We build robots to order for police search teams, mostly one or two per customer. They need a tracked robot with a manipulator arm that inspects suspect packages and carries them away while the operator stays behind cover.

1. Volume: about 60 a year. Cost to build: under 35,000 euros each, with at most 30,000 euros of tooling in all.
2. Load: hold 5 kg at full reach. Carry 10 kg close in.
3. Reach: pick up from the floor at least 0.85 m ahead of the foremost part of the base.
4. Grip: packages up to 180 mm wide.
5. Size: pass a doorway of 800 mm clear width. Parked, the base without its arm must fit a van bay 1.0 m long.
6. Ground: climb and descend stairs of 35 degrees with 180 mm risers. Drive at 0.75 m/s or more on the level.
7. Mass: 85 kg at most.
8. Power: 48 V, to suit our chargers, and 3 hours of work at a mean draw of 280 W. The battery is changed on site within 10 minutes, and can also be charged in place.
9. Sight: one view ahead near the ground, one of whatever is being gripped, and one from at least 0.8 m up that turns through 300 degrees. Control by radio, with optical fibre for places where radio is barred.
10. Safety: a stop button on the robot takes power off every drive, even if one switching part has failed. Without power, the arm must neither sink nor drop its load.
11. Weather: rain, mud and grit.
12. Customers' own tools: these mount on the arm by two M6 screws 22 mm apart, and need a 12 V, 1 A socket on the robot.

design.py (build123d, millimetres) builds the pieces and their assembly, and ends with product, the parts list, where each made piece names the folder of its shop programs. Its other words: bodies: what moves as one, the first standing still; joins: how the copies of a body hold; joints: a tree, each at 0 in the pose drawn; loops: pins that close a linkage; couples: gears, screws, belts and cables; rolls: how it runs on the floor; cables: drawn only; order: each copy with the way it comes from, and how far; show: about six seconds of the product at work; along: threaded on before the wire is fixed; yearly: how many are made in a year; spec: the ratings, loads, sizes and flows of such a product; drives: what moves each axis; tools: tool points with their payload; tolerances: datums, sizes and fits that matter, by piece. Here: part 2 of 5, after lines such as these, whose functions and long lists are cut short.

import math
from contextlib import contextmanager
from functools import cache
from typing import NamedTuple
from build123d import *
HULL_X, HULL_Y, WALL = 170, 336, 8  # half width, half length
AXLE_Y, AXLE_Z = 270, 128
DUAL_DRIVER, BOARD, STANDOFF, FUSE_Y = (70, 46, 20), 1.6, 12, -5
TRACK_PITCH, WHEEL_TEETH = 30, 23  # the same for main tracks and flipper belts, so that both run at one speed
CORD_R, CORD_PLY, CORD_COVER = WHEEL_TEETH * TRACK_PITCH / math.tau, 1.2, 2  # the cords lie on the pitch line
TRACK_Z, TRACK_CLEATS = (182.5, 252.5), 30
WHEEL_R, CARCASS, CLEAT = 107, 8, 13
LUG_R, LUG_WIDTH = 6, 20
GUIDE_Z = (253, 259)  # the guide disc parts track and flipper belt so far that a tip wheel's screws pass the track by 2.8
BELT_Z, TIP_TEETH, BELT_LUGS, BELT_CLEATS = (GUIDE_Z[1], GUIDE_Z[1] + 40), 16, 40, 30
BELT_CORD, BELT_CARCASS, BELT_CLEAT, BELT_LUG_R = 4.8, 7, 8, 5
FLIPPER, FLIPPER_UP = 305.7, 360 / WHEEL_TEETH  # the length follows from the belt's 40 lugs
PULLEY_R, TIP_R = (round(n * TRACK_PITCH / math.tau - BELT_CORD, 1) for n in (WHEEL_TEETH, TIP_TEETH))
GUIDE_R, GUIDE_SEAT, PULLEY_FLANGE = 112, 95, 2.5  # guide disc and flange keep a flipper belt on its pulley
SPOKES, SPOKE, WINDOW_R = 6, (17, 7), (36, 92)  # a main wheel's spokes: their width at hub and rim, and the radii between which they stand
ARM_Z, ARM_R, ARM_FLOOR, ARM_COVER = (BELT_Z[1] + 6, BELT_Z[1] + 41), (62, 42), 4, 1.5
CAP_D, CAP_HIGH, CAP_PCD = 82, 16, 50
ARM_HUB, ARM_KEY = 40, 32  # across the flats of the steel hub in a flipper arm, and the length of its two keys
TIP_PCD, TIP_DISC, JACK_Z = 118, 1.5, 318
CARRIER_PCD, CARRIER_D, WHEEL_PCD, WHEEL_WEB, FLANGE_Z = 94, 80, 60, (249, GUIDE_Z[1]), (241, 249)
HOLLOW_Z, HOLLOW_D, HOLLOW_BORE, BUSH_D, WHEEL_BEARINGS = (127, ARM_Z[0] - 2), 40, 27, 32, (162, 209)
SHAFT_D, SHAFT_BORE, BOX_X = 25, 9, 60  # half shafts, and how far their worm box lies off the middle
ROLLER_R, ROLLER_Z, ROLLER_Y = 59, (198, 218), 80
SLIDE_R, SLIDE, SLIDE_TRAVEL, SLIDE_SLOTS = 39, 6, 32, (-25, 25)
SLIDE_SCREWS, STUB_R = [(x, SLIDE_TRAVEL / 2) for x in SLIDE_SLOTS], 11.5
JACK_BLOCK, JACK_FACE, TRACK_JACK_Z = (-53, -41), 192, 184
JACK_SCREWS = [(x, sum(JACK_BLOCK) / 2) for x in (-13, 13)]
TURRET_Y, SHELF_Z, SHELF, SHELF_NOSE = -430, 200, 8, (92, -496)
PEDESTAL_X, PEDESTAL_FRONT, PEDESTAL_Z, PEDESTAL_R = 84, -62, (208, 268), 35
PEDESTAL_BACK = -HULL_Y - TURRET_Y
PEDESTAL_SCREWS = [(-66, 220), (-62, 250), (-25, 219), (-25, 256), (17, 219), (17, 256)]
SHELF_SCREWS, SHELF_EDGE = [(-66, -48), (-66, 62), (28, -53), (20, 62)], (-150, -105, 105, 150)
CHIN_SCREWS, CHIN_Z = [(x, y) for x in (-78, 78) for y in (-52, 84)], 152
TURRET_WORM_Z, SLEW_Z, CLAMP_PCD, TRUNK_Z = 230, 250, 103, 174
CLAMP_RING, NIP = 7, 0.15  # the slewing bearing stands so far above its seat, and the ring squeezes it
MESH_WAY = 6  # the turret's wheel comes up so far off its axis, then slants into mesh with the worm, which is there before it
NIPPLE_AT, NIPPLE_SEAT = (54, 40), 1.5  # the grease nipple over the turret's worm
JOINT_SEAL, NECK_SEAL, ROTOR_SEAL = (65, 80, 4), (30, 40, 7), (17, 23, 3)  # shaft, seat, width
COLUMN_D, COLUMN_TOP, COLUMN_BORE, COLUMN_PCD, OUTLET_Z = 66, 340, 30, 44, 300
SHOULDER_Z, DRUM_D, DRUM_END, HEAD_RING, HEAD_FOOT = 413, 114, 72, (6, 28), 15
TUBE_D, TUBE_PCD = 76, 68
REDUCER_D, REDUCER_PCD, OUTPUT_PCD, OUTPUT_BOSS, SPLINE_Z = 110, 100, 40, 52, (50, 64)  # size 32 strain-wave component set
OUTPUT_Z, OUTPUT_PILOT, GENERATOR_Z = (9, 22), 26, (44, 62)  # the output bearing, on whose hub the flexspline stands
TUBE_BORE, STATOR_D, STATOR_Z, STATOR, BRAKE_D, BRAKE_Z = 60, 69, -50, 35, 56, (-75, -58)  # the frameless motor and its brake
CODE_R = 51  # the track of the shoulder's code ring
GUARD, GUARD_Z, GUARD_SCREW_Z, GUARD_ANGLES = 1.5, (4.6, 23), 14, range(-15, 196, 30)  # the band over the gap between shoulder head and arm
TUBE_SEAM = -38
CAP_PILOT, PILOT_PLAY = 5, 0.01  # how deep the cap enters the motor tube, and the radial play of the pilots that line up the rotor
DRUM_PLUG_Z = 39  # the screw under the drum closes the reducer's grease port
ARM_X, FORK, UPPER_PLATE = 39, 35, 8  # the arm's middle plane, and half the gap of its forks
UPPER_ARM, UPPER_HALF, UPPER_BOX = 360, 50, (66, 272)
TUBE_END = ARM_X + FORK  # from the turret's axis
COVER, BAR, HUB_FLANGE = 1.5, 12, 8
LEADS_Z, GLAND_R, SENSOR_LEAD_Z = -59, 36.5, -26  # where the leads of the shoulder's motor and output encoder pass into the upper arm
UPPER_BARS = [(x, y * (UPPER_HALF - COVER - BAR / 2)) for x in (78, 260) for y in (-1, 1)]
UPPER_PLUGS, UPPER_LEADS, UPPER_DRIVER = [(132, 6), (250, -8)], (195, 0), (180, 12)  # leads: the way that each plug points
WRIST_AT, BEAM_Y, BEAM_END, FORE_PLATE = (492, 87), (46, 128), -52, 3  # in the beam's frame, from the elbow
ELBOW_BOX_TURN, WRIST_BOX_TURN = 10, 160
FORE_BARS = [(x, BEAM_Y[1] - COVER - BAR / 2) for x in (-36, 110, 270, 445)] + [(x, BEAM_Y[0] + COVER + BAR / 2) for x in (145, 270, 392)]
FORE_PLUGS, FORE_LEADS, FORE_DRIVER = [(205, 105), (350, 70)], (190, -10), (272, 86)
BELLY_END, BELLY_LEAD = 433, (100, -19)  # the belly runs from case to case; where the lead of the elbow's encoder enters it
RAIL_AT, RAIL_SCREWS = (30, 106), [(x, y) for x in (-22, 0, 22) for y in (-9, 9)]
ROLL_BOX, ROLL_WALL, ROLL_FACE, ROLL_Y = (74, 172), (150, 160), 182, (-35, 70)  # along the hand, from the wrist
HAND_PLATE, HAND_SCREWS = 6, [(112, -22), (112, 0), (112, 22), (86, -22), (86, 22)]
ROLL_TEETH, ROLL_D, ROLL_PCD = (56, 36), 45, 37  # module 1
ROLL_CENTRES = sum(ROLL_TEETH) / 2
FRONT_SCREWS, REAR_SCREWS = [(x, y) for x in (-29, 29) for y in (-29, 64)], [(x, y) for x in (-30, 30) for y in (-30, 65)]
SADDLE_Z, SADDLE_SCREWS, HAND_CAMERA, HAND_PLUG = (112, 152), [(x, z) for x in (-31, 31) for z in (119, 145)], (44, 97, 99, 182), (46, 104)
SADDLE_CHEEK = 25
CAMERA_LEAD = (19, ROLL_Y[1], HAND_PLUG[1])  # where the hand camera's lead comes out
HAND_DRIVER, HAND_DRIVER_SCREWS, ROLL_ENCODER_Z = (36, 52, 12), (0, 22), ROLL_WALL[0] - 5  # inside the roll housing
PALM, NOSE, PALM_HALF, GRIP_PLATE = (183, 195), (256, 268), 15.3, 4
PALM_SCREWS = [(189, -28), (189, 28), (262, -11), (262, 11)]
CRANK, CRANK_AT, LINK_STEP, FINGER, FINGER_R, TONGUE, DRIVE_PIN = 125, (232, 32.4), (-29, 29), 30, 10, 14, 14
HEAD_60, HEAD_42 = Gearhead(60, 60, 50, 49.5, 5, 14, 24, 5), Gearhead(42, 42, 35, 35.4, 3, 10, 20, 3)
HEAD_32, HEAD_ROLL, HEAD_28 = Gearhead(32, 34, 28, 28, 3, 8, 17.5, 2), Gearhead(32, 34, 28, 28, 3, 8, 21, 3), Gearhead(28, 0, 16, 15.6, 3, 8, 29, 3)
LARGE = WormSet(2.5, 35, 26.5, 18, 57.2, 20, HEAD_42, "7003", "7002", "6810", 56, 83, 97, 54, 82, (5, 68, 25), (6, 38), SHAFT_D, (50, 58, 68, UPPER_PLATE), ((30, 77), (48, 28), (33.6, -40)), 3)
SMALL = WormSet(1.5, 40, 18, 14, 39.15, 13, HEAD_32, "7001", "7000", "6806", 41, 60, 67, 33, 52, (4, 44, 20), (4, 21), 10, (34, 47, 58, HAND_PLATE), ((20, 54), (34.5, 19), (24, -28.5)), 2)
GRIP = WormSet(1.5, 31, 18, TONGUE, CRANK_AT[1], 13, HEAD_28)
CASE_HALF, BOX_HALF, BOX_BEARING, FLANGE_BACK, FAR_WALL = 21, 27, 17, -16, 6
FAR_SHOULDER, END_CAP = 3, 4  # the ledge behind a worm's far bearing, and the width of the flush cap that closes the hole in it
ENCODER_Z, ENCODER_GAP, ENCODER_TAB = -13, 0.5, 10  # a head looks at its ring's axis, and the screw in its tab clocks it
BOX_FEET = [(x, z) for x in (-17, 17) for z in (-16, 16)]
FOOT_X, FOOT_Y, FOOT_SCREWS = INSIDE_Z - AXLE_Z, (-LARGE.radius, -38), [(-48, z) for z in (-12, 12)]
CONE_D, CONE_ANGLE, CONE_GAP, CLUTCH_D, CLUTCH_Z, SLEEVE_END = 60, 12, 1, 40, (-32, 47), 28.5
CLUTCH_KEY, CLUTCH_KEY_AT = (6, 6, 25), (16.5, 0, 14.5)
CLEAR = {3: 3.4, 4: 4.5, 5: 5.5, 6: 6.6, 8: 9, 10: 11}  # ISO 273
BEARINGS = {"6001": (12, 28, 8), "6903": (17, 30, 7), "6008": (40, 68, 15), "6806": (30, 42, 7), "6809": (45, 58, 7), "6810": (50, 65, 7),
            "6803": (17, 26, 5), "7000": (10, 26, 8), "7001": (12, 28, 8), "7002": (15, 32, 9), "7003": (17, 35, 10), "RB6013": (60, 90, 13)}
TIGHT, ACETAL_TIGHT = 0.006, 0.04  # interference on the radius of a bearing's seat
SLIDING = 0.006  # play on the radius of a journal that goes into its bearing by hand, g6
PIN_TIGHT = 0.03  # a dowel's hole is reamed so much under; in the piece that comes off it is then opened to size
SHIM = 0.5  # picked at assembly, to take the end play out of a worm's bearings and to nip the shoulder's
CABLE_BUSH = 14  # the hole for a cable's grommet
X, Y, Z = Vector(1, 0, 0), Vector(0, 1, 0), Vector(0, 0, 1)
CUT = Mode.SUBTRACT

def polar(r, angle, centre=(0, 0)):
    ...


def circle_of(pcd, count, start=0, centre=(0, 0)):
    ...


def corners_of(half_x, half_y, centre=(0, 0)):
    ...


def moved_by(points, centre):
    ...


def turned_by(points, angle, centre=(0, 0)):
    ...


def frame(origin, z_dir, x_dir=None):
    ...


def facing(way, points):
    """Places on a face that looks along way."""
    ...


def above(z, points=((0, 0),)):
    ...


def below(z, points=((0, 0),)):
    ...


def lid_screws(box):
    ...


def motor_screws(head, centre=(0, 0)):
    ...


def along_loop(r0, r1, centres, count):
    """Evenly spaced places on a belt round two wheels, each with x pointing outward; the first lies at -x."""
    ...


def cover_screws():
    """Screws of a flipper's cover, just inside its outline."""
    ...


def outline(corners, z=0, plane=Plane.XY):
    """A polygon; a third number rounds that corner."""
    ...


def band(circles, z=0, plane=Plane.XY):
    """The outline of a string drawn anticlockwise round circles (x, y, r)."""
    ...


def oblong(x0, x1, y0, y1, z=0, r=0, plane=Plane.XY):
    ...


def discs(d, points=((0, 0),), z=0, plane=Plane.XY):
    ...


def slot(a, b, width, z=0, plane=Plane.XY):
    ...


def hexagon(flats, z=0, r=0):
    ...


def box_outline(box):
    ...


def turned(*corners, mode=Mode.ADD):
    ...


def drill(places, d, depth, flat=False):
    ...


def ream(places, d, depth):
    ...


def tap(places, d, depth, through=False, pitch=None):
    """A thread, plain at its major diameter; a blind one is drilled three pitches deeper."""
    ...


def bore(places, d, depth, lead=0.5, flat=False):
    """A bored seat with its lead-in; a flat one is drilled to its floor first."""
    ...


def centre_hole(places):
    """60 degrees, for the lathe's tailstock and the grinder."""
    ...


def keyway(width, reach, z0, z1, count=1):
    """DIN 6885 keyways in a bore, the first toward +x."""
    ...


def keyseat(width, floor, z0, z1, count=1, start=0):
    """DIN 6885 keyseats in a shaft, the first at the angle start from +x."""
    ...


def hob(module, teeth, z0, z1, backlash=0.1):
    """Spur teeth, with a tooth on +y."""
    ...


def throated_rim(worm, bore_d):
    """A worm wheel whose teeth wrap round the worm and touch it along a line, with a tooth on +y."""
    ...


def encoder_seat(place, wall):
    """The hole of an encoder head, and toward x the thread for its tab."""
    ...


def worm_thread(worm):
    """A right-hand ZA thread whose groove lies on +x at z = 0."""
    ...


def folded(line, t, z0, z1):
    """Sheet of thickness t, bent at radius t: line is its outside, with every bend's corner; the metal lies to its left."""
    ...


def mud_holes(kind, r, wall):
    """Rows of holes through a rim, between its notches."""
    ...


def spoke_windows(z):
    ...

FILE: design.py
def make_main_wheel():
    (a, b), lugs, face = WHEEL_WEB, TRACK_Z[1] - LUG_WIDTH - 0.5, GUIDE_Z[0]
    with BuildPart() as part:
        turned((HOLLOW_D / 2, a, 0.5), (WHEEL_R - 8, a, 6), (WHEEL_R - 8, lugs - 2.5), (WHEEL_R - 3, lugs - 2.5), (WHEEL_R - 3, TRACK_Z[0], 0.5), (WHEEL_R, TRACK_Z[0], 1), (WHEEL_R, face, 0.5),
               (GUIDE_SEAT, face), (GUIDE_SEAT, b, 0.5), (HOLLOW_D / 2, b, 0.5))
        extrude(discs(2 * LUG_R + 1, circle_of(2 * WHEEL_R, WHEEL_TEETH, 180), lugs), face - lugs, mode=CUT)
        extrude(spoke_windows(lugs), b - lugs, mode=CUT)
        drill(above(b, circle_of(WHEEL_PCD, SPOKES)), CLEAR[6], b - a)
        mud_holes("wheel", WHEEL_R, 3)
    return part.part


def make_guide_disc():  # it lies on the main wheel's spigot, between the rims of wheel and pulley
    with BuildPart() as part:
        extrude(discs(2 * GUIDE_R) - discs(2 * GUIDE_SEAT + 0.8), GUIDE_Z[1] - GUIDE_Z[0])
    return part.part


def belt_notches(r, teeth):
    extrude(discs(2 * BELT_LUG_R + 1, circle_of(2 * r, teeth, 180), BELT_Z[0]), BELT_Z[1] - BELT_Z[0], mode=CUT)


def make_flipper_pulley():
    (a, b), rim = BELT_Z, PULLEY_R - 7
    with BuildPart() as part:
        turned((HOLLOW_D / 2, a, 0.5), (PULLEY_R, a), (PULLEY_R, b), (GUIDE_R, b, 0.5), (GUIDE_R, b + PULLEY_FLANGE, 0.5), (rim, b + PULLEY_FLANGE, 0.5), (rim, a + 4), (HOLLOW_D / 2, a + 4, 0.5))
        belt_notches(PULLEY_R, WHEEL_TEETH)
        extrude(discs(58, circle_of(134, SPOKES, 30), a), 4, mode=CUT)
        drill(above(a + 4, circle_of(WHEEL_PCD, SPOKES)), CLEAR[6], 4)
        mud_holes("pulley", PULLEY_R, PULLEY_R - rim)
    return part.part


def cord_ply(radii, centres, cord, z0, z1, mode=Mode.ADD):
    """The endless ply that carries a belt's pull. One edge stands on the mould's floor, and rubber covers the other."""
    outer, inner = (band([(0, 0, radii[0] + r), (centres, 0, radii[1] + r)], z0) for r in (cord + CORD_PLY / 2, cord - CORD_PLY / 2))
    extrude(outer - inner, z1 - z0 - CORD_COVER, mode=mode)


def rubber_belt(radii, centres, carcass, z0, z1, cleats, cleat, cord):
    """An endless band with cleats of (height, root, tip), spaced along its cords."""
    high, root, tip = cleat
    extrude(band([(0, 0, radii[0] + carcass), (centres, 0, radii[1] + carcass)], z0), z1 - z0)
    top = carcass + high - cord
    section = outline([(top - high - 1.5, -root / 2), (top, -tip / 2, 1.5), (top, tip / 2, 1.5), (top - high - 1.5, root / 2)], z0)
    with Locations(*along_loop(radii[0] + cord, radii[1] + cord, centres, cleats)):
        add(Solid.extrude(section, Z * (z1 - z0)))
    extrude(band([(0, 0, radii[0]), (centres, 0, radii[1])], z0), z1 - z0, mode=CUT)


def lugs(radii, centres, cord, count, r, z0, z1):
    places = along_loop(radii[0] + cord, radii[1] + cord, centres, count)
    extrude(discs(2 * r, [(place * Pos(-cord, 0)).position for place in places], z0), z1 - z0)


TRACK_PLY = ((WHEEL_R, WHEEL_R), 2 * AXLE_Y, CORD_R - WHEEL_R, *TRACK_Z)
BELT_PLY = ((PULLEY_R, TIP_R), FLIPPER, BELT_CORD, BELT_Z[0] + 0.5, BELT_Z[1] - 0.5)


def make_main_track():  # its upper run is drawn straight, before the roller is jacked up
    radii, centres, cord, a, b = TRACK_PLY
    with BuildPart() as part:
        rubber_belt(radii, centres, CARCASS, a, b, TRACK_CLEATS, (CLEAT, 29, 24), cord)
        lugs(radii, centres, cord, WHEEL_TEETH + 2 * centres // TRACK_PITCH, LUG_R, b - LUG_WIDTH, b)
        cord_ply(*TRACK_PLY, CUT)
    return part.part


def make_flipper_belt():
    radii, centres, cord, a, b = BELT_PLY
    with BuildPart() as part:
        rubber_belt(radii, centres, BELT_CARCASS, a, b, BELT_CLEATS, (BELT_CLEAT, 18, 13), cord)
        lugs(radii, centres, cord, BELT_LUGS, BELT_LUG_R, a, b)
        cord_ply(*BELT_PLY, CUT)
    return part.part


def make_cords(ply):  # 6 kN a mm of width: a main track stretches 0.25% under the peak pull of 1000 N, and gives to a stone of 10 with 1.7 kN
    with BuildPart() as part:
        cord_ply(*ply)
    return part.part


def make_roller():
    (a, b), (_, seat, width) = ROLLER_Z, BEARINGS["6001"]
    seat -= 2 * ACETAL_TIGHT
    with BuildPart() as part:
        turned((seat / 2, a, 0.5), (ROLLER_R, a, 2), (ROLLER_R, b, 2), (seat / 2, b, 0.5), (seat / 2, b - width), (12, b - width), (12, a + width), (seat / 2, a + width))
        extrude(discs(30, circle_of(72, 6, 30), a), b - a, mode=CUT)
    return part.part


def roller_stub(*foot):
    a, b = ROLLER_Z
    turned((0, HULL_X), *foot, (STUB_R, a - 2, 1), (8, a - 2), (8, a), (6, a), (6, b, 0.5), (0, b))
    tap(above(b), 5, 12)


def make_roller_axle():
    with BuildPart() as part:
        roller_stub((STUB_R, HULL_X, 0.5))
        tap(below(HULL_X), 10, 17.5)
    return part.part


def make_roller_slide():  # a key reaches its two screws through the roller's holes
    with BuildPart() as part:
        roller_stub((SLIDE_R, HULL_X, 0.5), (SLIDE_R, HULL_X + SLIDE, 0.5), (STUB_R, HULL_X + SLIDE))
        extrude([slot((x, -SLIDE_TRAVEL / 2), (x, SLIDE_TRAVEL / 2), CLEAR[6], HULL_X) for x in SLIDE_SLOTS], SLIDE, mode=CUT)
    return part.part


def make_jack_block():
    a, b = JACK_BLOCK
    with BuildPart() as part:
        extrude(oblong(-20, 20, a, b, HULL_X, 2), JACK_FACE - HULL_X)
        drill(above(JACK_FACE, JACK_SCREWS), CLEAR[5], JACK_FACE - HULL_X)
        tap(facing(-Y, [(0, a, TRACK_JACK_Z)]), 8, b - a, through=True)
    return part.part


# ---------------------------------------------------------------- flippers
def make_half_shaft(length):  # it has two supports only, the worm box and one bush, so that no third bore has to lie in line
    r = SHAFT_D / 2 - 0.02
    with BuildPart() as part:
        turned((SHAFT_BORE / 2, 0), (r, 0, 1), (r, length, 1), (SHAFT_BORE / 2, length))
        keyseat(8, 9, -5, 30.6, 2)
        keyseat(8, 9, length - ARM_KEY - 2.6, length - 2.4, 2)
        tap(above(length), 12, 25)
    return part.part


def make_long_half_shaft():
    return make_half_shaft(ARM_Z[1] + BOX_X - 1)


def make_short_half_shaft():
    return make_half_shaft(ARM_Z[1] - BOX_X - 1)


def flipper_outline(z, inset=0):
    return band([(0, 0, ARM_R[0] - inset), (FLIPPER, 0, ARM_R[1] - inset)], z)


def flipper_pocket(z):
    with BuildSketch() as pocket:
        add(band([(0, 0, ARM_R[0] - 3), (FLIPPER, 0, ARM_R[1] - 3)]))
        with Locations(*cover_screws()):
            Circle(4.5, mode=CUT)
        with Locations((FLIPPER + ARM_R[1], 0)):
            Circle(10, mode=CUT)
        fillet([v for v in pocket.vertices() if min(math.dist((v.X, v.Y), p) for p in cover_screws()) < 4.6 or math.dist((v.X, v.Y), (FLIPPER + ARM_R[1], 0)) < 10.1], 5.2)
        Circle(CAP_PCD / 2 + 6, mode=CUT)
    return Pos(0, 0, z) * pocket.sketch


def make_flipper_arm():
    a, b = ARM_Z
    with BuildPart() as part:
        extrude(flipper_outline(a), b - a)
        extrude(flipper_pocket(a + ARM_FLOOR), b - a, mode=CUT)
        extrude(band([(95, 0, 44), (FLIPPER - 70, 0, 35)], a + ARM_FLOOR - 1.5), 1.5, mode=CUT)
        extrude(slot((FLIPPER - 5, 0), (FLIPPER + 3, 0), 12.1, a), ARM_FLOOR, mode=CUT)
        extrude(hexagon(ARM_HUB, a + ARM_FLOOR, 6), b - a, mode=CUT)
        extrude(discs(34, z=a), ARM_FLOOR, mode=CUT)
        tap(above(b, cover_screws() + circle_of(CAP_PCD, 6, 30)), 4, 10)
        drill(facing(X, [(FLIPPER + ARM_R[1], 0, JACK_Z)]), 12, 3, flat=True)
        drill(facing(X, [(FLIPPER + ARM_R[1] - 3, 0, JACK_Z)]), CLEAR[6], 8)
    return part.part


def make_arm_hub():  # steel, so that the keys don't bear on the aluminium arm
    a, b = ARM_Z[0] + ARM_FLOOR, ARM_Z[1]
    with BuildPart() as part:
        extrude(hexagon(ARM_HUB + 0.06, a, 6), b - a)
        bore(above(b), SHAFT_D, b - a)
        keyway(8, 16.2, a, b, 2)
    return part.part


def make_flipper_cover():
    with BuildPart() as part:
        extrude(flipper_outline(0), ARM_COVER)
        extrude(discs(34), ARM_COVER, mode=CUT)
        drill(above(ARM_COVER, cover_screws() + circle_of(CAP_PCD, 6, 30)), CLEAR[4], ARM_COVER)
    return part.part


def make_hub_cap():
    with BuildPart() as part:
        turned((18, 0, 0.5), (CAP_D / 2, 0, 0.5), (CAP_D / 2, CAP_HIGH, 2), (0, CAP_HIGH), (0, CAP_HIGH - 4), (18, CAP_HIGH - 4))
        drill(above(CAP_HIGH, circle_of(CAP_PCD, 6, 30)), CLEAR[4], CAP_HIGH)
    return part.part


def tip_screws():
    return circle_of(TIP_PCD, 5, 0)


def make_tip_wheel():
    (a, b), (_, seat, width) = BELT_Z, BEARINGS["6903"]
    seat -= 2 * ACETAL_TIGHT
    with BuildPart() as part:
        turned((seat / 2, a, 0.5), (TIP_R, a), (TIP_R, b), (seat / 2, b, 0.5), (seat / 2, b - width), (13, b - width), (13, a + 5 + width), (seat / 2, a + 5 + width))
        belt_notches(TIP_R, TIP_TEETH)
        for k in range(5):
            extrude(band(turned_by([(28, 0, 9), (*polar(51, -19), 9), (51, 0, 9), (*polar(51, 19), 9)], 36 + 72 * k), a), b - a, mode=CUT)
        tap(above(b, tip_screws()) + below(a, tip_screws()), 4, 12)
    return part.part


def make_tip_disc():
    with BuildPart() as part:
        extrude(discs(2 * TIP_R + 9), TIP_DISC)
        extrude(discs(32), TIP_DISC, mode=CUT)
        drill(above(TIP_DISC, tip_screws()), CLEAR[4], TIP_DISC)
    return part.part


def make_tip_axle():
    start, b, face, journal = BELT_Z[0] + 5, BELT_Z[1], ARM_Z[0], BEARINGS["6903"][0] / 2 - SLIDING
    with BuildPart() as part:
        turned((0, start), (journal, start, 0.5), (journal, b), (10.3, b), (10.3, b + 1.5), (14.5, b + 1.5, 0.5), (14.5, face, 0.5), (6, face), (6, face + 2.5, 0.5), (0, face + 2.5))
        tap(below(start), 6, 12)
        tap(above(face + 2.5), 8, 17)
    return part.part


def make_tension_block():
    floor = ARM_Z[0] + ARM_FLOOR
    with BuildPart() as part:
        extrude(oblong(-12, 24, -12, 12, floor, 3), 20)
        drill(above(floor + 20), CLEAR[8], 20)
        tap(facing(X, [(24, 0, JACK_Z)]), 6, 14)
    return part.part


# ---------------------------------------------------------------- worm boxes: the wheel turns about z, the motor lies toward +x
def far_hole(box):
    return BEARINGS[box.far_bearing][1] - 2 * FAR_SHOULDER


def worm_seat(place, box, reach, blind=False):
    """The stepped bore for a worm's two bearings, from the motor's face, which lies reach from the wheel's axis. Each is pressed over its own width only.
    The far end is open, so that an anvil backs the inner ring there. A blind bore takes the worm with its bearings on, and its far seat is a sliding fit, H7."""
    (_, near, near_width), (_, far, far_width) = BEARINGS[box.worm_bearing], BEARINGS[box.far_bearing]
    depth = reach + box.radius - FAR_WALL
    drill([place], far + 0.5, depth - far_width, flat=True)
    bore([place], near - 2 * TIGHT, near_width + 4.5, flat=True)
    bore([place * Pos(0, 0, far_width - depth)], far if blind else far - 2 * TIGHT, far_width, lead=0, flat=True)
    drill([place * Pos(0, 0, -depth)], far_hole(box), FAR_WALL / 2 if blind else FAR_WALL, flat=True)
    tap([place * Pos(x, y) for x, y in motor_screws(box.gearhead)], box.gearhead.screw, 8)


def box_encoder(box):
    return frame((box.radius, 0, ENCODER_Z), X, Y)


def wheel_dowels(box):
    return circle_of(box.wheel_screws[1], box.wheel_dowels)


def make_worm_case(box, foot=False):
    with BuildPart() as part:
        extrude(band(box_outline(box), -CASE_HALF), 2 * CASE_HALF)
        if foot:
            toe, heel = FOOT_Y
            extrude(outline([(FOOT_X, toe, 1), (0, toe), (0, 0), (-box.radius, 0), (FOOT_X, heel)], -CASE_HALF), 2 * CASE_HALF)
            tap(facing(-X, [(FOOT_X, y, z) for y, z in FOOT_SCREWS]), 6, 15)
        bore(above(CASE_HALF), box.room, 2 * CASE_HALF)
        worm_seat(frame((box.radius, box.centres, 0), X, Y), box, box.radius)
        tap(above(CASE_HALF, lid_screws(box)) + below(-CASE_HALF, lid_screws(box)), 4, 8.5)
        encoder_seat(box_encoder(box), 10)
        if box is LARGE:
            tap(facing(Y, [(x, box.top, z) for x, z in BOX_FEET]), 6, 9.5)
    return part.part


def make_worm_lid(box):
    _, seat, width = BEARINGS[box.bearing]
    with BuildPart() as part:
        extrude(band(box_outline(box), CASE_HALF), BOX_HALF - CASE_HALF)
        extrude(discs(box.room - 0.04, z=BOX_BEARING), CASE_HALF - BOX_BEARING)
        extrude(discs(seat - 6, z=BOX_BEARING), BOX_HALF - BOX_BEARING, mode=CUT)
        if box is LARGE:  # the case is solid under this window
            extrude(oblong(-46, 46, 55, 70, CASE_HALF, 6.5), BOX_HALF - CASE_HALF, mode=CUT)
        bore(below(BOX_BEARING), seat - 2 * TIGHT, width)
        drill(below(CASE_HALF, lid_screws(box)), CLEAR[4], BOX_HALF - CASE_HALF)
    return part.part


def make_output_shaft(box):
    r, seat, face, (thread, pcd) = BEARINGS[box.bearing][0] / 2, box.pilot / 2 - 0.01, box.face / 2, box.end_screws
    with BuildPart() as part:
        turned((box.bore / 2, -FORK, 0.5), (r, -FORK, 0.5), (r, -BOX_BEARING), (seat, -BOX_BEARING), (seat, FLANGE_BACK), (box.flange / 2, FLANGE_BACK, 0.5), (box.flange / 2, -face, 0.3),
               (seat, -face), (seat, BOX_BEARING, 0.3), (r, BOX_BEARING), (r, FORK, 0.5), (box.bore / 2, FORK, 0.5))
        tap(above(-face, circle_of(box.wheel_screws[1], 6, 30)), box.wheel_screws[0], -face - FLANGE_BACK, through=True)
        drill(above(-face, wheel_dowels(box)), box.wheel_screws[0], -face - FLANGE_BACK)
        tap(above(FORK, circle_of(pcd, 6, 30)) + below(-FORK, circle_of(pcd, 6, 30)), thread, 4 * thread - 8)
    return part.part


def make_worm_wheel(box):
    """A gear maker's stock wheel, supplied bored and drilled. Its bore centres it, and its dowels are spring pins, which give where the holes are a tenth out of line."""
    thread, pcd, _ = box.wheel_screws
    with BuildPart() as part:
        throated_rim(box, box.pilot)
        drill(above(box.face / 2, circle_of(pcd, 6, 30)), CLEAR[thread], box.face)
        drill(above(box.face / 2, wheel_dowels(box)), thread, box.face)
    return part.part


def clutch_cone(side, land=0):
    """The large and the small end (r, z) of one of the slip clutch's cones; land shortens the large end."""
    return [(round(CONE_D / 2 - (LARGE.face / 2 - z) * math.tan(math.radians(CONE_ANGLE)), 3), side * z) for z in (LARGE.face / 2 - land, CONE_GAP)]


def make_clutch_shaft():
    """It carries the fixed cone and the code ring, and takes both half shafts."""
    (start, end), r, journal, ring, face = CLUTCH_Z, CLUTCH_D / 2 - 0.01, BEARINGS[LARGE.bearing][0] / 2 + TIGHT, SMALL.flange / 2, LARGE.face / 2
    (large, small), (width, _, length), (floor, _, middle), relief = clutch_cone(-1, 0.8), CLUTCH_KEY, CLUTCH_KEY_AT, SLEEVE_END + 2
    with BuildPart() as part:
        turned((SHAFT_D / 2, start, 0.5), (r, start, 0.5), (r, -25), (journal, -25, 0.5), (journal, -BOX_BEARING), (ring, -BOX_BEARING), (ring, -face), (large[0], -face), large, small, (r, -CONE_GAP),
               (r, relief), (r - 1.2, relief), (r - 1.2, relief + 3), (r, relief + 3), (r, end, 1), (SHAFT_D / 2, end, 0.5))
        keyway(8, 16.2, start, end, 2)
        keyseat(width, floor, middle - length / 2 - 0.1, middle + length / 2 + 0.1, 2, 90)
    return part.part


def make_clutch_cone():
    """It slides on two keys, so that no slip reaches the springs and their nut."""
    journal, shoulder, face, (large, small) = BEARINGS[LARGE.bearing][0] / 2 + TIGHT, SMALL.flange / 2, LARGE.face / 2, clutch_cone(1, 0.8)
    with BuildPart() as part:
        turned((CLUTCH_D / 2 + 0.01, CONE_GAP, 0.5), small, large, (large[0], face), (shoulder, face), (shoulder, BOX_BEARING), (journal, BOX_BEARING), (journal, SLEEVE_END, 0.5), (CLUTCH_D / 2 + 0.01, SLEEVE_END, 0.3))
        keyway(CLUTCH_KEY[0], CLUTCH_KEY_AT[0] + CLUTCH_KEY[1] + 0.2, CONE_GAP, SLEEVE_END, 2)
    return part.part


def make_flipper_worm_wheel():
    """The same stock wheel, supplied with a taper bored from each face."""
    with BuildPart() as part:
        throated_rim(LARGE, LARGE.pilot)
        turned((0, -LARGE.face / 2), *clutch_cone(-1), *clutch_cone(1)[::-1], (0, LARGE.face / 2), mode=CUT)
    return part.part


def make_worm(worm, start, journal, end, seat):
    """From start to end, with a journal (diameter, length) at the start and one at the motor's end."""
    tip, neck, head = worm.worm_d / 2 + worm.module, worm.worm_d / 2 - 1.25 * worm.module - 0.2, worm.gearhead
    depth = head.shaft * 1.5 + 5
    motor_end = [(neck, end - seat[1]), (seat[0] / 2, end - seat[1]), (seat[0] / 2, end, 0.5)]
    with BuildPart() as part:
        turned((0, start), (journal[0] / 2, start, 0.5), (journal[0] / 2, start + journal[1]), (neck, start + journal[1]), (neck, -worm.thread), (tip, -worm.thread, worm.module),
               (tip, worm.thread, worm.module), (neck, worm.thread), *motor_end, (head.shaft / 2, end, 0.3), (head.shaft / 2, end - depth), (0, end - depth))
        worm_thread(worm)  # case hardened, and polished instead of ground
        centre_hole(below(start))
        keyway(head.key, head.shaft / 2 + head.key / 2, end - head.shaft * 1.5 + 0.5, end)
    return part.part


def worm_journals(box):
    """Diameter and length of the m5 seats for a worm's far and near bearing."""
    return [(BEARINGS[size][0] + 0.01, BEARINGS[size][2]) for size in (box.far_bearing, box.worm_bearing)]


def make_box_worm(box, reach):
    far, near = worm_journals(box)
    return make_worm(box, FAR_WALL - box.radius, far, reach - 3 - SHIM, near)


def make_fork_hub(box):
    (boss, pcd, flange, plate), (thread, inner) = box.hub, box.end_screws
    with BuildPart() as part:
        turned((0, -3), (box.bore / 2 - 0.02, -3, 0.5), (box.bore / 2 - 0.02, 0), (boss / 2 - 0.02, 0, 0.5), (boss / 2 - 0.02, plate), (flange / 2, plate, 0.3), (flange / 2, plate + HUB_FLANGE, 1), (0, plate + HUB_FLANGE))
        drill(above(plate + HUB_FLANGE, circle_of(inner, 6, 30)), CLEAR[thread], plate + HUB_FLANGE)
        drill(above(plate + HUB_FLANGE, circle_of(pcd, 8, 22.5)), CLEAR[4], HUB_FLANGE)
    return part.part


def hub_seat(box, centre):
    boss, pcd, _, plate = box.hub
    bore(above(plate, [centre]), boss, plate)
    tap(above(plate, circle_of(pcd, 8, 22.5, centre)), 4, plate, through=True)


def make_large_worm_case():
    return make_worm_case(LARGE)


def make_flipper_worm_case():
    return make_worm_case(LARGE, foot=True)


def make_small_worm_case():
    return make_worm_case(SMALL)


def make_large_worm_lid():
    return make_worm_lid(LARGE)


def make_small_worm_lid():
    return make_worm_lid(SMALL)


def make_large_output_shaft():
    return make_output_shaft(LARGE)


def make_small_output_shaft():
    return make_output_shaft(SMALL)


def make_large_worm_wheel():
    return make_worm_wheel(LARGE)


def make_small_worm_wheel():
    return make_worm_wheel(SMALL)


def make_large_worm():
    return make_box_worm(LARGE, LARGE.radius)

def make_small_worm():
    return make_box_worm(SMALL, SMALL.radius)


def make_turret_worm():
    return make_box_worm(LARGE, PEDESTAL_BACK)


def make_elbow_hub():
    return make_fork_hub(LARGE)


def make_wrist_hub():
    return make_fork_hub(SMALL)


# ---------------------------------------------------------------- turret, about its own axis
def make_shelf():
    nose = SHELF_NOSE[1] - TURRET_Y
    with BuildPart() as part:
        extrude(outline([(HULL_X, PEDESTAL_BACK), (-HULL_X, PEDESTAL_BACK), (-HULL_X, PEDESTAL_BACK - 20, 4), (-SHELF_NOSE[0], nose, 4), (SHELF_NOSE[0], nose, 4), (HULL_X, PEDESTAL_BACK - 20, 4)]), SHELF)
        extrude([oblong(-56, 10, 28, 84, r=8.5), oblong(30, 68, -42, 84, r=8.5), oblong(-68, -28, -38, 22, r=8.5), oblong(-22, 18, -56, -28, r=8.5)], 5, mode=CUT)  # pockets under the chin cover
        extrude([outline([(side * 96, 76, 8.5), (side * 96, -42, 8.5), (side * 162, 76, 8.5)]) for side in (-1, 1)], 5, mode=CUT)  # and under the wings
        bore(above(SHELF), NECK_SEAL[1], SHELF)
        drill(above(SHELF, SHELF_SCREWS), CLEAR[6], SHELF)
        tap(above(SHELF, CHIN_SCREWS), 4, SHELF, through=True)
        tap(facing(Y, [(x, PEDESTAL_BACK, SHELF / 2) for x in SHELF_EDGE]), 4, 10)
    return part.part


def make_chin_cover():
    x, front, high = SHELF_NOSE[0] - 4, PEDESTAL_FRONT, SHELF_Z - CHIN_Z
    with BuildPart() as part:
        extrude(outline([(-x, PEDESTAL_BACK), (-x, front, 4), (x, front, 4), (x, PEDESTAL_BACK)]), high)
        extrude(oblong(2.5 - x, x - 2.5, front + 2.5, PEDESTAL_BACK + 5, 2.5, 2), high, mode=CUT)
        extrude([oblong(u - 6.5 - 2 * (u < 0), u + 6.5 + 2 * (u > 0), v - 8, v + 8, 1, 2) for u, v in CHIN_SCREWS], high - 1)
        drill(below(0, CHIN_SCREWS), 9, high - 5)
        drill(above(high, CHIN_SCREWS), CLEAR[4], 5)
    return part.part


TURRET_ENCODER = frame((0, PEDESTAL_BACK, TURRET_WORM_Z - ENCODER_Z), Y, -Z)


def make_pedestal():
    (foot, top), x = PEDESTAL_Z, PEDESTAL_X
    _, seat, width = BEARINGS["RB6013"]
    recess = SLEW_Z + width - NIP
    with BuildPart() as part:
        extrude(outline([(-x, foot), (x, foot), (x, top, PEDESTAL_R), (-x, top, PEDESTAL_R)], -PEDESTAL_BACK, Plane.XZ), PEDESTAL_BACK - PEDESTAL_FRONT)
        extrude(slot((-MESH_WAY, 0), (0, 0), LARGE.room, foot), 39, mode=CUT)
        extrude(oblong(-79, -58, -36, 50, foot, 9), 30, mode=CUT)
        extrude(oblong(-54, 10, 53, 68, foot, 6.5), 26, mode=CUT)
        extrude(discs(seat - 6, z=foot), top - foot, mode=CUT)
        extrude(discs(CLAMP_PCD + 13, z=recess), top - recess, mode=CUT)
        bore(above(recess), seat - 2 * TIGHT, width - NIP)
        worm_seat(frame((LARGE.centres, PEDESTAL_BACK, TURRET_WORM_Z), Y, X), LARGE, PEDESTAL_BACK, blind=True)
        tap(above(recess, circle_of(CLAMP_PCD, 8, 22.5)), 5, 10.5)
        tap(facing(Y, [(u, PEDESTAL_BACK, z) for u, z in PEDESTAL_SCREWS]), 8, 18)
        tap(below(foot, SHELF_SCREWS), 6, 14)
        encoder_seat(TURRET_ENCODER, PEDESTAL_BACK - 46)
        bore(above(top, [NIPPLE_AT]), 11, NIPPLE_SEAT, lead=0, flat=True)
        tap(above(top - NIPPLE_SEAT, [NIPPLE_AT]), 6, 22, through=True)
    return part.part


def make_clamp_ring():
    r, lip, (_, seat, width) = CLAMP_PCD / 2 + 6, COLUMN_D / 2 + 0.3, JOINT_SEAL
    with BuildPart() as part:
        turned((seat / 2, 0, 0.5), (r, 0, 0.5), (r, CLAMP_RING, 0.5), (lip, CLAMP_RING, 0.5), (lip, width + 1), (seat / 2, width + 1))
        drill(above(CLAMP_RING, circle_of(CLAMP_PCD, 8, 22.5)), CLEAR[5], CLAMP_RING)
    return part.part


def make_turret_hub():  # z = 0 is the worm's plane; its neck leads the cables through the grease
    face, top, foot, neck = LARGE.face / 2, SLEW_Z - TURRET_WORM_Z, SHELF_Z - TURRET_WORM_Z - 1, NECK_SEAL[0] / 2
    with BuildPart() as part:
        turned((12, foot, 1), (neck, foot, 1), (neck, -face), (LARGE.pilot / 2 - 0.01, -face, 0.5), (LARGE.pilot / 2 - 0.01, face), (LARGE.flange / 2, face, 0.3), (LARGE.flange / 2, top - 0.5, 2), (34, top - 0.5), (34, top),
               (29.98, top), (29.98, top + 3, 0.5), (12, top + 3, 1))
        drill(above(top + 3, circle_of(COLUMN_PCD, 6)), CLEAR[6], top + 3 + face)
        tap(below(face, circle_of(LARGE.wheel_screws[1], 6, 30)), LARGE.wheel_screws[0], top - face, through=True)
    return part.part


def head_screws():
    return circle_of(COLUMN_PCD, 9, -80)[:5]


def make_column():
    journal, _, width = BEARINGS["RB6013"]
    foot, r, land = SLEW_Z + 3.2, COLUMN_D / 2, JOINT_SEAL[0] / 2
    with BuildPart() as part:
        turned((COLUMN_BORE / 2, foot, 1), (journal / 2, foot, 0.5), (journal / 2, SLEW_Z + width), (land, SLEW_Z + width, 0.5), (land, SLEW_Z + width + CLAMP_RING - 1), (r, SLEW_Z + width + CLAMP_RING - 1),
               (r, COLUMN_TOP, 0.5), (COLUMN_BORE / 2, COLUMN_TOP, 0.5))
        tap(below(foot, circle_of(COLUMN_PCD, 6)) + above(COLUMN_TOP, head_screws()), 6, 15)
        drill(facing(X, [(r, 0, OUTLET_Z)]), 24, 3, flat=True)
        tap(facing(X, [(r - 3, 0, OUTLET_Z)]), 16, r - 3 - 12, through=True, pitch=1.5)
    return part.part


# ---------------------------------------------------------------- shoulder, about its own axis; z points away from the arm
def guard_screws(r):
    return [frame((*polar(r, angle), GUARD_SCREW_Z), (*polar(1, angle), 0)) for angle in GUARD_ANGLES]


def make_shoulder_guard():
    (a, b), r = GUARD_Z, DRUM_D / 2
    with BuildPart() as part:
        turned((r, a), (r + GUARD, a), (r + GUARD, b), (r, b))
        extrude(outline([(0, 0), polar(2 * r, GUARD_ANGLES[-1] + 7), (0, -2 * r), polar(2 * r, GUARD_ANGLES[0] - 7)], a), b - a, mode=CUT)
        drill(guard_screws(r + GUARD), CLEAR[4], GUARD + 0.5)
    return part.part


def make_shoulder_head():
    (a, b), foot = HEAD_RING, COLUMN_TOP - SHOULDER_Z
    with BuildPart() as part:
        extrude(band([(0, 0, DRUM_D / 2), (-COLUMN_D / 2, foot + HEAD_FOOT, 0), (COLUMN_D / 2, foot + HEAD_FOOT, 0)], a), b - a)
        extrude(discs(COLUMN_D, z=foot, plane=Plane.ZX), HEAD_FOOT)
        extrude(discs(COLUMN_BORE - 0.04, z=foot - 4, plane=Plane.ZX), 4)
        extrude(discs(2 * CODE_R - 8, z=a - 1), 1)  # centres the code ring
        bore(above(b), BEARINGS["RB6013"][1] - 2 * TIGHT, b - OUTPUT_Z[0])
        bore(above(OUTPUT_Z[0]), JOINT_SEAL[1], JOINT_SEAL[2])
        tap(above(b, circle_of(REDUCER_PCD, 8, 22.5)), 5, 12.5)
        tap(guard_screws(DRUM_D / 2), 4, 7.5)
        drill(facing(Y, [(y, foot + HEAD_FOOT, -x) for x, y in head_screws()]), 11, 6.5, flat=True)
        drill(facing(-Y, [(y, foot, -x) for x, y in head_screws()]), CLEAR[6], HEAD_FOOT - 6.5)
    return part.part


def drum_plug(r):
    return facing(-Y, [(0, -r, DRUM_PLUG_Z)])


def make_reducer_spacer():  # clamps the output bearing and carries the circular spline
    start, face, end, pilot = OUTPUT_Z[1] + SHIM, HEAD_RING[1], SPLINE_Z[0], BEARINGS["RB6013"][1] / 2
    with BuildPart() as part:
        turned((42, start, 0.3), (pilot - 0.02, start, 0.5), (pilot - 0.02, face), (REDUCER_D / 2, face, 0.5), (REDUCER_D / 2, end, 0.5), (pilot, end, 0.5), (pilot, end - 3.5), (42, end - 3.5))
        drill(above(end, circle_of(REDUCER_PCD, 8, 22.5)), CLEAR[5], end - face)
        tap(drum_plug(REDUCER_D / 2), 4, REDUCER_D / 2 - 41.8, through=True)
    return part.part


def make_shoulder_hub():  # from the flexspline through the output bearing to the arm
    face, end, r, pilot = FORK + UPPER_PLATE - ARM_X, OUTPUT_Z[1], BEARINGS["RB6013"][0] / 2 + TIGHT, OUTPUT_PILOT / 2 - PILOT_PLAY
    with BuildPart() as part:
        turned((9.5, face - 3, 0.5), (pilot, face - 3, 0.5), (pilot, face), (r, face, 0.5), (r, end), (34, end), (34, end + 2, 0.3), (OUTPUT_BOSS / 2, end + 2, 0.3), (OUTPUT_BOSS / 2, end), (9.5, end))
        drill(above(end, circle_of(OUTPUT_PCD, 8, 22.5)), CLEAR[8], end - face)
    return part.part


def make_shoulder_drum():
    start, r, skirt, seat = HEAD_RING[1] + 1, DRUM_D / 2, REDUCER_D / 2 + 0.1, SPLINE_Z[1]
    with BuildPart() as part:
        turned((skirt, start, 0.5), (r, start, 0.5), (r, DRUM_END, 1.5), (0, DRUM_END), (0, DRUM_END - 3), (11, DRUM_END - 3), (11, DRUM_END - 3.5), (44, DRUM_END - 3.5), (44, seat, 0.5), (skirt, seat))
        drill(above(DRUM_END, circle_of(REDUCER_PCD, 8, 22.5)), 9.5, 5, flat=True)
        drill(above(DRUM_END - 5, circle_of(REDUCER_PCD, 8, 22.5)), CLEAR[5], DRUM_END - 5 - seat)
        drill(drum_plug(r), CLEAR[4], r - skirt + 0.5)
    return part.part


def tube_screws(r):
    return [frame((*polar(r, angle), FORK - ARM_X - 5), (*polar(1, angle), 0)) for angle in range(45, 360, 90)]


def make_tube_flange():  # the rotor's inner bearing slides into it, H7, ahead of the seal that keeps the reducer's grease from motor and brake
    face, r, pilot, (_, seat, width) = FORK - ARM_X, STATOR_D / 2 - PILOT_PLAY, OUTPUT_PILOT / 2 - PILOT_PLAY, BEARINGS["6803"]
    back, seal = face - 10, ROTOR_SEAL[1] / 2
    with BuildPart() as part:
        turned((9, face + 3, 0.3), (pilot, face + 3, 0.5), (pilot, face), (r, face, 0.3), (r, back, 0.5), (seat / 2, back, 0.5), (seat / 2, back + width), (seal, back + width, 0.3), (seal, face - 1.5), (9, face - 1.5))
        tap(above(face, circle_of(OUTPUT_PCD, 8, 22.5)), 8, 10, through=True)
        tap(tube_screws(r), 4, 8)
    return part.part


MOTOR_GLAND, SHOULDER_ENCODER = frame((GLAND_R, 0, LEADS_Z), X), frame((CODE_R, 0, 0), -Z, Y)


def make_motor_tube():
    start, r = FORK - ARM_X, TUBE_D / 2
    seam = [(r, TUBE_SEAM + 1), (r - 0.6, TUBE_SEAM + 1), (r - 0.6, TUBE_SEAM - 1), (r, TUBE_SEAM - 1)]
    with BuildPart() as part:
        turned((STATOR_D / 2, start, 0.5), (r, start, 0.5), *seam, (r, -TUBE_END, 0.5), (TUBE_BORE / 2, -TUBE_END, 0.5), (TUBE_BORE / 2, STATOR_Z), (STATOR_D / 2, STATOR_Z))
        drill(tube_screws(TUBE_D / 2), CLEAR[4], 4)
        tap(below(-TUBE_END, circle_of(TUBE_PCD, 6, 30)), 4, 10)
        drill(facing(X, [(TUBE_D / 2, 0, LEADS_Z)]), 21, TUBE_D / 2 - GLAND_R, flat=True)
        tap([MOTOR_GLAND], 16, 8, through=True, pitch=1.5)
    return part.part


def make_tube_cap():  # its spigot passes through the cable plate and round the brake, and centres the rotor's rear bearing in the motor tube
    face, r, end, lip = -TUBE_END - UPPER_PLATE, TUBE_BORE / 2 - PILOT_PLAY, BRAKE_Z[0], CAP_PILOT - TUBE_END
    with BuildPart() as part:
        turned((0, face - 5), (TUBE_D / 2, face - 5, 1), (TUBE_D / 2, face, 0.3), (r, face), (r, lip, 0.5), (BRAKE_D / 2 + 0.2, lip, 0.3), (BRAKE_D / 2 + 0.2, end),
               (14 - TIGHT, end, 0.5), (14 - TIGHT, end - 8), (11, end - 8), (11, end - 9), (0, end - 9))
        drill(below(face - 5, circle_of(TUBE_PCD, 6, 30)), CLEAR[4], 5)
        drill(below(face - 5, circle_of(46, 3)), CLEAR[3], end - face + 5)
    return part.part


def rotor_keys():
    return sum(GENERATOR_Z) / 2, sum(BRAKE_Z) / 2


def make_rotor_shaft():
    (a, b), (c, end), collar, journal = BRAKE_Z, GENERATOR_Z, STATOR_Z + STATOR - 1, BEARINGS["6803"][0] / 2 + TIGHT
    with BuildPart() as part:
        turned((0, a - 8), (6 - SLIDING, a - 8, 0.5), (6 - SLIDING, a), (6.99, a), (6.99, b + 1), (7.98, b + 1, 0.3), (7.98, collar), (10, collar, 0.3), (10, collar + 2, 0.3), (journal, collar + 2), (journal, -4), (8, -2), (8, c, 0.3),
               (6.99, c), (6.99, end - 0.1, 0.5), (0, end - 0.1))
        tap(above(end - 0.1), 5, 10.5)
        centre_hole(below(a - 8))
        for z in rotor_keys():
            keyseat(4, 4.5, z - 6, z + 6)
    return part.part


# ---------------------------------------------------------------- links: x along the link, y above it, z across
def upper_plate(pocket_z):
    a, b = UPPER_BOX
    extrude(band([(0, 0, 40), (a + 4, 4 - UPPER_HALF, 4), (b - 4, 4 - UPPER_HALF, 4), (UPPER_ARM, 0, 36), (b - 4, UPPER_HALF - 4, 4), (a + 4, UPPER_HALF - 4, 4)]), UPPER_PLATE)
    extrude(oblong(b, UPPER_ARM - 42, -30, 30, pocket_z, 12), 4, mode=CUT)  # on the inside


def make_upper_arm_drive_plate():
    with BuildPart() as part:
        upper_plate(0)
        extrude(oblong(100, 240, -36, 36, r=12), 4, mode=CUT)
        bore(above(UPPER_PLATE), OUTPUT_PILOT, UPPER_PLATE)
        encoder_seat(SHOULDER_ENCODER, UPPER_PLATE)
        hub_seat(LARGE, (UPPER_ARM, 0))
        drill(above(UPPER_PLATE, circle_of(OUTPUT_PCD, 8, 22.5)), CLEAR[8], UPPER_PLATE)
        drill(above(UPPER_PLATE, UPPER_BARS), CLEAR[5], UPPER_PLATE)
    return part.part


def driver_screws(centre):
    return corners_of(DUAL_DRIVER[0] / 2 - 6, DUAL_DRIVER[1] / 2 - 6, centre)


def make_upper_arm_cable_plate():
    with BuildPart() as part:
        upper_plate(UPPER_PLATE - 4)
        extrude(oblong(122, 236, -39, -14, UPPER_PLATE - 4, 12), 4, mode=CUT)
        bore(above(UPPER_PLATE), TUBE_BORE, UPPER_PLATE)
        hub_seat(LARGE, (UPPER_ARM, 0))
        drill(above(UPPER_PLATE, circle_of(TUBE_PCD, 6, 30)), CLEAR[4], UPPER_PLATE)
        drill(above(UPPER_PLATE, UPPER_BARS), CLEAR[5], UPPER_PLATE)
        drill(above(UPPER_PLATE, driver_screws(UPPER_DRIVER)), CLEAR[3], UPPER_PLATE)
        tap(above(UPPER_PLATE, UPPER_PLUGS), 12, UPPER_PLATE, through=True, pitch=1)
    return part.part


def make_bar(half, thread):
    with BuildPart() as part:
        extrude(oblong(-BAR / 2, BAR / 2, -BAR / 2, BAR / 2, -half), 2 * half)
        tap(above(half) + below(-half), thread, 2 * thread + 3)
        tap(facing(Y, [(0, BAR / 2, z) for z in bar_screws(half)]), 4, BAR, through=True)
    return part.part


def bar_screws(half):
    return 20 - half, half - 20


def make_upper_arm_bar():
    return make_bar(FORK, 5)


def make_forearm_bar():
    return make_bar(BOX_HALF, 4)


def cover_places(bars, half, y):
    """Screws of the cover whose outside lies at y."""
    return [frame((u, y, z), Y * math.copysign(1, y - v)) for u, v in bars if abs(y - v) < BAR for z in bar_screws(half)]


def make_upper_arm_belly():
    (a, b), rim = UPPER_BOX, UPPER_HALF - COVER - 0.3
    with BuildPart() as part:
        folded([(a, rim), (a, -UPPER_HALF), (b, -UPPER_HALF), (b, rim)], COVER, 0.3 - FORK, FORK - 0.3)
        drill(cover_places(UPPER_BARS, FORK, -UPPER_HALF), CLEAR[4], COVER)
        drill(facing(-X, [(a, 0, ARM_X + LEADS_Z)]), CABLE_BUSH, COVER)
        drill(facing(-X, [(a, 0, ARM_X + SENSOR_LEAD_Z)]), 6, COVER)
    return part.part


def flat_cover(bars, half, y, start, end):
    low = y - COVER if any(0 < y - v < BAR for _, v in bars) else y
    extrude(oblong(0.3 - half, half - 0.3, start, end, low, 1, Plane.ZX), COVER)
    drill(cover_places(bars, half, y), CLEAR[4], COVER)


def make_upper_arm_back():
    with BuildPart() as part:
        flat_cover(UPPER_BARS, FORK, UPPER_HALF, *UPPER_BOX)
    return part.part


def fore_plate_screws():
    return turned_by(lid_screws(LARGE), ELBOW_BOX_TURN) + turned_by(lid_screws(SMALL), WRIST_BOX_TURN, WRIST_AT)


def belly_line():
    """The forearm's underside: from the face of the elbow's case, under the motor's flange, to the face of the wrist's."""
    root = turned_by([(LARGE.radius + 0.4, LARGE.centres - HEAD_42.flange / 2 - COVER - 1)], ELBOW_BOX_TURN)[0]
    return [root, (root[0] + (BEAM_Y[0] - root[1]) / math.tan(math.radians(ELBOW_BOX_TURN)), BEAM_Y[0]), (BELLY_END, BEAM_Y[0])]


BELLY_GROMMET = frame((BELLY_LEAD[0], BEAM_Y[0], BELLY_LEAD[1]), -Y)


def fore_plate():
    (low, high), (root, knee, _) = BEAM_Y, belly_line()
    elbow, wrist = turned_by(box_outline(LARGE), ELBOW_BOX_TURN), turned_by(box_outline(SMALL), WRIST_BOX_TURN, WRIST_AT)
    extrude([band(elbow), band(wrist)], FORE_PLATE)
    extrude(outline([(-60, low), polar(-5, ELBOW_BOX_TURN, root), knee, (WRIST_AT[0], low), (WRIST_AT[0], high), (BEAM_END - 4, high, 6), elbow[3][:2]]), FORE_PLATE)
    extrude(discs(BEARINGS["6810"][0] + 2) + discs(BEARINGS["6806"][0] + 2, [WRIST_AT]), FORE_PLATE, mode=CUT)


def make_forearm_rail_plate():
    with BuildPart() as part:
        fore_plate()
        drill(above(FORE_PLATE, fore_plate_screws() + FORE_BARS + moved_by(RAIL_SCREWS, RAIL_AT)), CLEAR[4], FORE_PLATE)
    return part.part


def make_forearm_cable_plate():
    with BuildPart() as part:
        fore_plate()
        drill(above(FORE_PLATE, fore_plate_screws() + FORE_BARS), CLEAR[4], FORE_PLATE)
        drill(above(FORE_PLATE, driver_screws(FORE_DRIVER)), CLEAR[3], FORE_PLATE)
        drill(above(FORE_PLATE, FORE_PLUGS), 12.2, FORE_PLATE)
    return part.part


def make_forearm_back():
    with BuildPart() as part:
        folded([(WRIST_AT[0] - 14, BEAM_Y[1]), (BEAM_END, BEAM_Y[1]), (BEAM_END, 76.5)], COVER, 0.3 - BOX_HALF, BOX_HALF - 0.3)
        drill(cover_places(FORE_BARS, BOX_HALF, BEAM_Y[1]), CLEAR[4], COVER)
    return part.part


def make_forearm_belly():
    with BuildPart() as part:
        folded(belly_line(), COVER, 0.3 - BOX_HALF, BOX_HALF - 0.3)
        drill(cover_places(FORE_BARS, BOX_HALF, BEAM_Y[0]), CLEAR[4], COVER)
        drill([BELLY_GROMMET], 6, COVER)
    return part.part


def make_accessory_rail():
    with BuildPart() as part:
        extrude(oblong(-32, 32, -16, 16, r=4), 10)
        drill(above(10, RAIL_SCREWS), CLEAR[4], 10)
        tap(above(10, corners_of(11, 0)), 6, 10, through=True)
    return part.part


def make_hand_plate():
    with BuildPart() as part:
        extrude(band([(0, 0, 32), (117, -28, 4), (117, 28, 4)]), HAND_PLATE)
        hub_seat(SMALL, (0, 0))
        drill(above(HAND_PLATE, HAND_SCREWS), CLEAR[5], HAND_PLATE)
    return part.part


# ---------------------------------------------------------------- roll joint: z along the hand, y above it
def roll_outline(z):
    return oblong(-FORK, FORK, *ROLL_Y, z, 2)


def make_roll_housing():
    (back, front), (a, b), (_, seat, width) = ROLL_BOX, ROLL_WALL, BEARINGS["6809"]
    with BuildPart() as part:
        extrude(roll_outline(back), front - back)
        extrude(oblong(6 - FORK, FORK - 6, ROLL_Y[0] + 4, ROLL_Y[1] - 4, back, 14), a - back, mode=CUT)
        extrude(band([(0, 0, 30.5), (0, ROLL_CENTRES, 22)], b), front - b, mode=CUT)
        extrude(discs(seat - 5, z=a + 2), b - a, mode=CUT)
        extrude(discs(ROLL_D + 5, z=a), b - a, mode=CUT)  # an anvil reaches the rear bearing's inner ring
        bore(above(b), seat - 2 * TIGHT, width)
        bore(above(b, [(0, ROLL_CENTRES)]), HEAD_ROLL.pilot, b - a)
        tap(above(b, motor_screws(HEAD_ROLL, (0, ROLL_CENTRES))), 3, b - a, through=True)
        tap(above(front, FRONT_SCREWS), 4, 9)
        tap(below(back, REAR_SCREWS), 3, 7)
        for side in (-1, 1):
            tap(facing(X * side, [(side * FORK, y, z) for z, y in HAND_SCREWS]), 5, 9, through=True)
        tap(facing(X, [(FORK, *HAND_PLUG)]), 12, 8, through=True, pitch=1)
        tap(facing(Y, [(x, ROLL_Y[1], z) for x, z in SADDLE_SCREWS]), 4, 9)
        drill(facing(Y, [CAMERA_LEAD]), 6, 8)
    return part.part


def make_roll_front_cover():
    start, (_, seat, width) = ROLL_BOX[1], BEARINGS["6809"]
    with BuildPart() as part:
        extrude(roll_outline(start), ROLL_FACE - start)
        extrude(discs(seat - 5, z=start), width + 1, mode=CUT)
        extrude(discs(ROLL_D + 0.5, z=start), ROLL_FACE - start, mode=CUT)
        extrude(discs(34, [(0, ROLL_CENTRES + 3)], start), width + 1, mode=CUT)
        bore(below(start), seat - 2 * TIGHT, width)
        drill(above(ROLL_FACE, FRONT_SCREWS), 8, 4.5, flat=True)
        drill(below(start, FRONT_SCREWS), CLEAR[4], ROLL_FACE - start - 4.5)
    return part.part


def make_roll_rear_cover():
    with BuildPart() as part:
        extrude(roll_outline(0), COVER)
        drill(above(COVER, REAR_SCREWS + corners_of(*HAND_DRIVER_SCREWS)), CLEAR[3], COVER)
    return part.part


def roll_screws():
    return [polar(ROLL_PCD / 2, angle) for angle in (30, 150, 210, 330)]


def make_roll_shaft():
    r, a, b, tip = ROLL_D / 2, ROLL_WALL[1], ROLL_BOX[1], ROLL_TEETH[0] / 2 + 1
    with BuildPart() as part:
        turned((14.1, ROLL_ENCODER_Z, 0.5), (17.98, ROLL_ENCODER_Z, 0.5), (17.98, ROLL_WALL[0]), (r, ROLL_WALL[0], 0.5),
               (r, a), (24.3, a), (24.3, a + 1), (tip, a + 1), (tip, b - 1), (24.3, b - 1), (24.3, b), (r, b), (r, PALM[0], 0.5), (14.1, PALM[0], 0.5))
        hob(1, ROLL_TEETH[0], a + 1, b - 1, backlash=0.06)
        tap(above(PALM[0], roll_screws()), 4, 10)
    return part.part


def make_roll_pinion():
    a, b, tip = ROLL_WALL[1] + 1, ROLL_BOX[1] - 1, ROLL_TEETH[1] / 2 + 1
    with BuildPart() as part:
        turned((3.98, a - 7.5, 0.3), (8, a - 7.5, 0.5), (8, a), (tip, a), (tip, b), (3.98, b, 0.3))
        hob(1, ROLL_TEETH[1], a, b, backlash=0.06)
        keyway(HEAD_ROLL.key, 5.5, a - 7.5, b)
    return part.part


def camera_screws(x, y=0):
    return [frame((side * x, y, SADDLE_Z[1] - 9), X * side) for side in (-1, 1)]


def make_camera_saddle():
    (a, b), foot, (d, high, *_), x = SADDLE_Z, ROLL_Y[1], HAND_CAMERA, SADDLE_CHEEK
    with BuildPart() as part:
        extrude(outline([(-FORK, foot), (FORK, foot), (FORK, foot + 5), (x, foot + 5), (x, high + 6), (-x, high + 6), (-x, foot + 5), (-FORK, foot + 5)], a), b - a)
        extrude(slot((0, high), (0, high + d), d, a), b - a, mode=CUT)
        drill(facing(Y, [(u, foot + 5, z) for u, z in SADDLE_SCREWS]), CLEAR[4], 5)
        drill(camera_screws(x, high), CLEAR[4], x - d / 2 + 0.5)
    return part.part


# ---------------------------------------------------------------- gripper: x along the hand, y toward a finger
def finger_pivots():
    return [CRANK_AT, (CRANK_AT[0] + LINK_STEP[0], CRANK_AT[1] + LINK_STEP[1])]


def make_gripper_plate():
    u, v = finger_pivots()[1]
    with BuildPart() as part:
        extrude(band([(PALM[0] + 3, -33, 3), (u, -v, 12), (NOSE[1] - 3, -20, 3), (NOSE[1] - 3, 20, 3), (u, v, 12), (PALM[0] + 3, 33, 3)]), GRIP_PLATE)
        ream(above(GRIP_PLATE, [(p, side * q) for p, q in finger_pivots() for side in (-1, 1)]), 10, GRIP_PLATE)
        drill(above(GRIP_PLATE, PALM_SCREWS), CLEAR[4], GRIP_PLATE)
    return part.part


def make_palm_block():
    a, b = PALM
    with BuildPart() as part:
        extrude(oblong(-35, 35, -PALM_HALF, PALM_HALF, a, plane=Plane.YZ), b - a)
        ream(facing(X, [(b, 0, 0)]), HEAD_28.pilot, b - a)
        drill(facing(X, [(b, y, z) for y, z in roll_screws()]), CLEAR[4], b - a)
        drill(facing(X, [(b, y, z) for y, z in motor_screws(HEAD_28)]), CLEAR[3], b - a)
        tap(above(PALM_HALF, PALM_SCREWS[:2]) + below(-PALM_HALF, PALM_SCREWS[:2]), 4, 10)
    return part.part


def make_nose_block():
    a, b = NOSE
    with BuildPart() as part:
        extrude(oblong(-16, 16, -PALM_HALF, PALM_HALF, a, plane=Plane.YZ), b - a)
        ream(facing(X, [(b, 0, 0)]), 10, b - a)
        tap(above(PALM_HALF, PALM_SCREWS[2:]) + below(-PALM_HALF, PALM_SCREWS[2:]), 4, 10)
    return part.part


def make_gripper_worm():
    return make_worm(GRIP, CRANK_AT[0] - NOSE[1], (7.97, NOSE[1] - NOSE[0] + 1), CRANK_AT[0] - PALM[1] - 3.15, (16, 12))


def make_gripper_wheel():  # a stock wheel like the others; the pivot centres it, so the drive pin stands in a radial slot
    with BuildPart() as part:
        throated_rim(GRIP, 8)
        extrude([slot((x - 0.5, 0), (x + 0.5, 0), 6, -TONGUE / 2) for x in (-DRIVE_PIN, DRIVE_PIN)], TONGUE, mode=CUT)
    return part.part


def finger_bar(slots, hollow_from):
    extrude(slot((0, 0), (CRANK, 0), 2 * FINGER_R, -FINGER / 2), FINGER)
    extrude([oblong(a, b, -TONGUE / 2 - 0.15, TONGUE / 2 + 0.15, -FINGER_R, 3.5, Plane.XZ) for a, b in slots], 2 * FINGER_R, mode=CUT)
    extrude(oblong(hollow_from, CRANK - 33, 2.5 - FINGER / 2, FINGER / 2 - 2.5, 2.5 - FINGER_R, 4.5, Plane.XZ), 2 * FINGER_R, mode=CUT)
    ream(above(FINGER / 2, [(0, 0), (CRANK, 0)]), 8 - PIN_TIGHT, FINGER)


def make_finger_crank():
    with BuildPart() as part:
        finger_bar([(-20, 29), (CRANK - 29, CRANK + 20)], 33)
        ream(above(FINGER / 2, [(DRIVE_PIN, 0)]), 6 - PIN_TIGHT, FINGER)
    return part.part


def make_finger_link():
    with BuildPart() as part:
        finger_bar([(CRANK - 29, CRANK + 20)], 12)
    return part.part
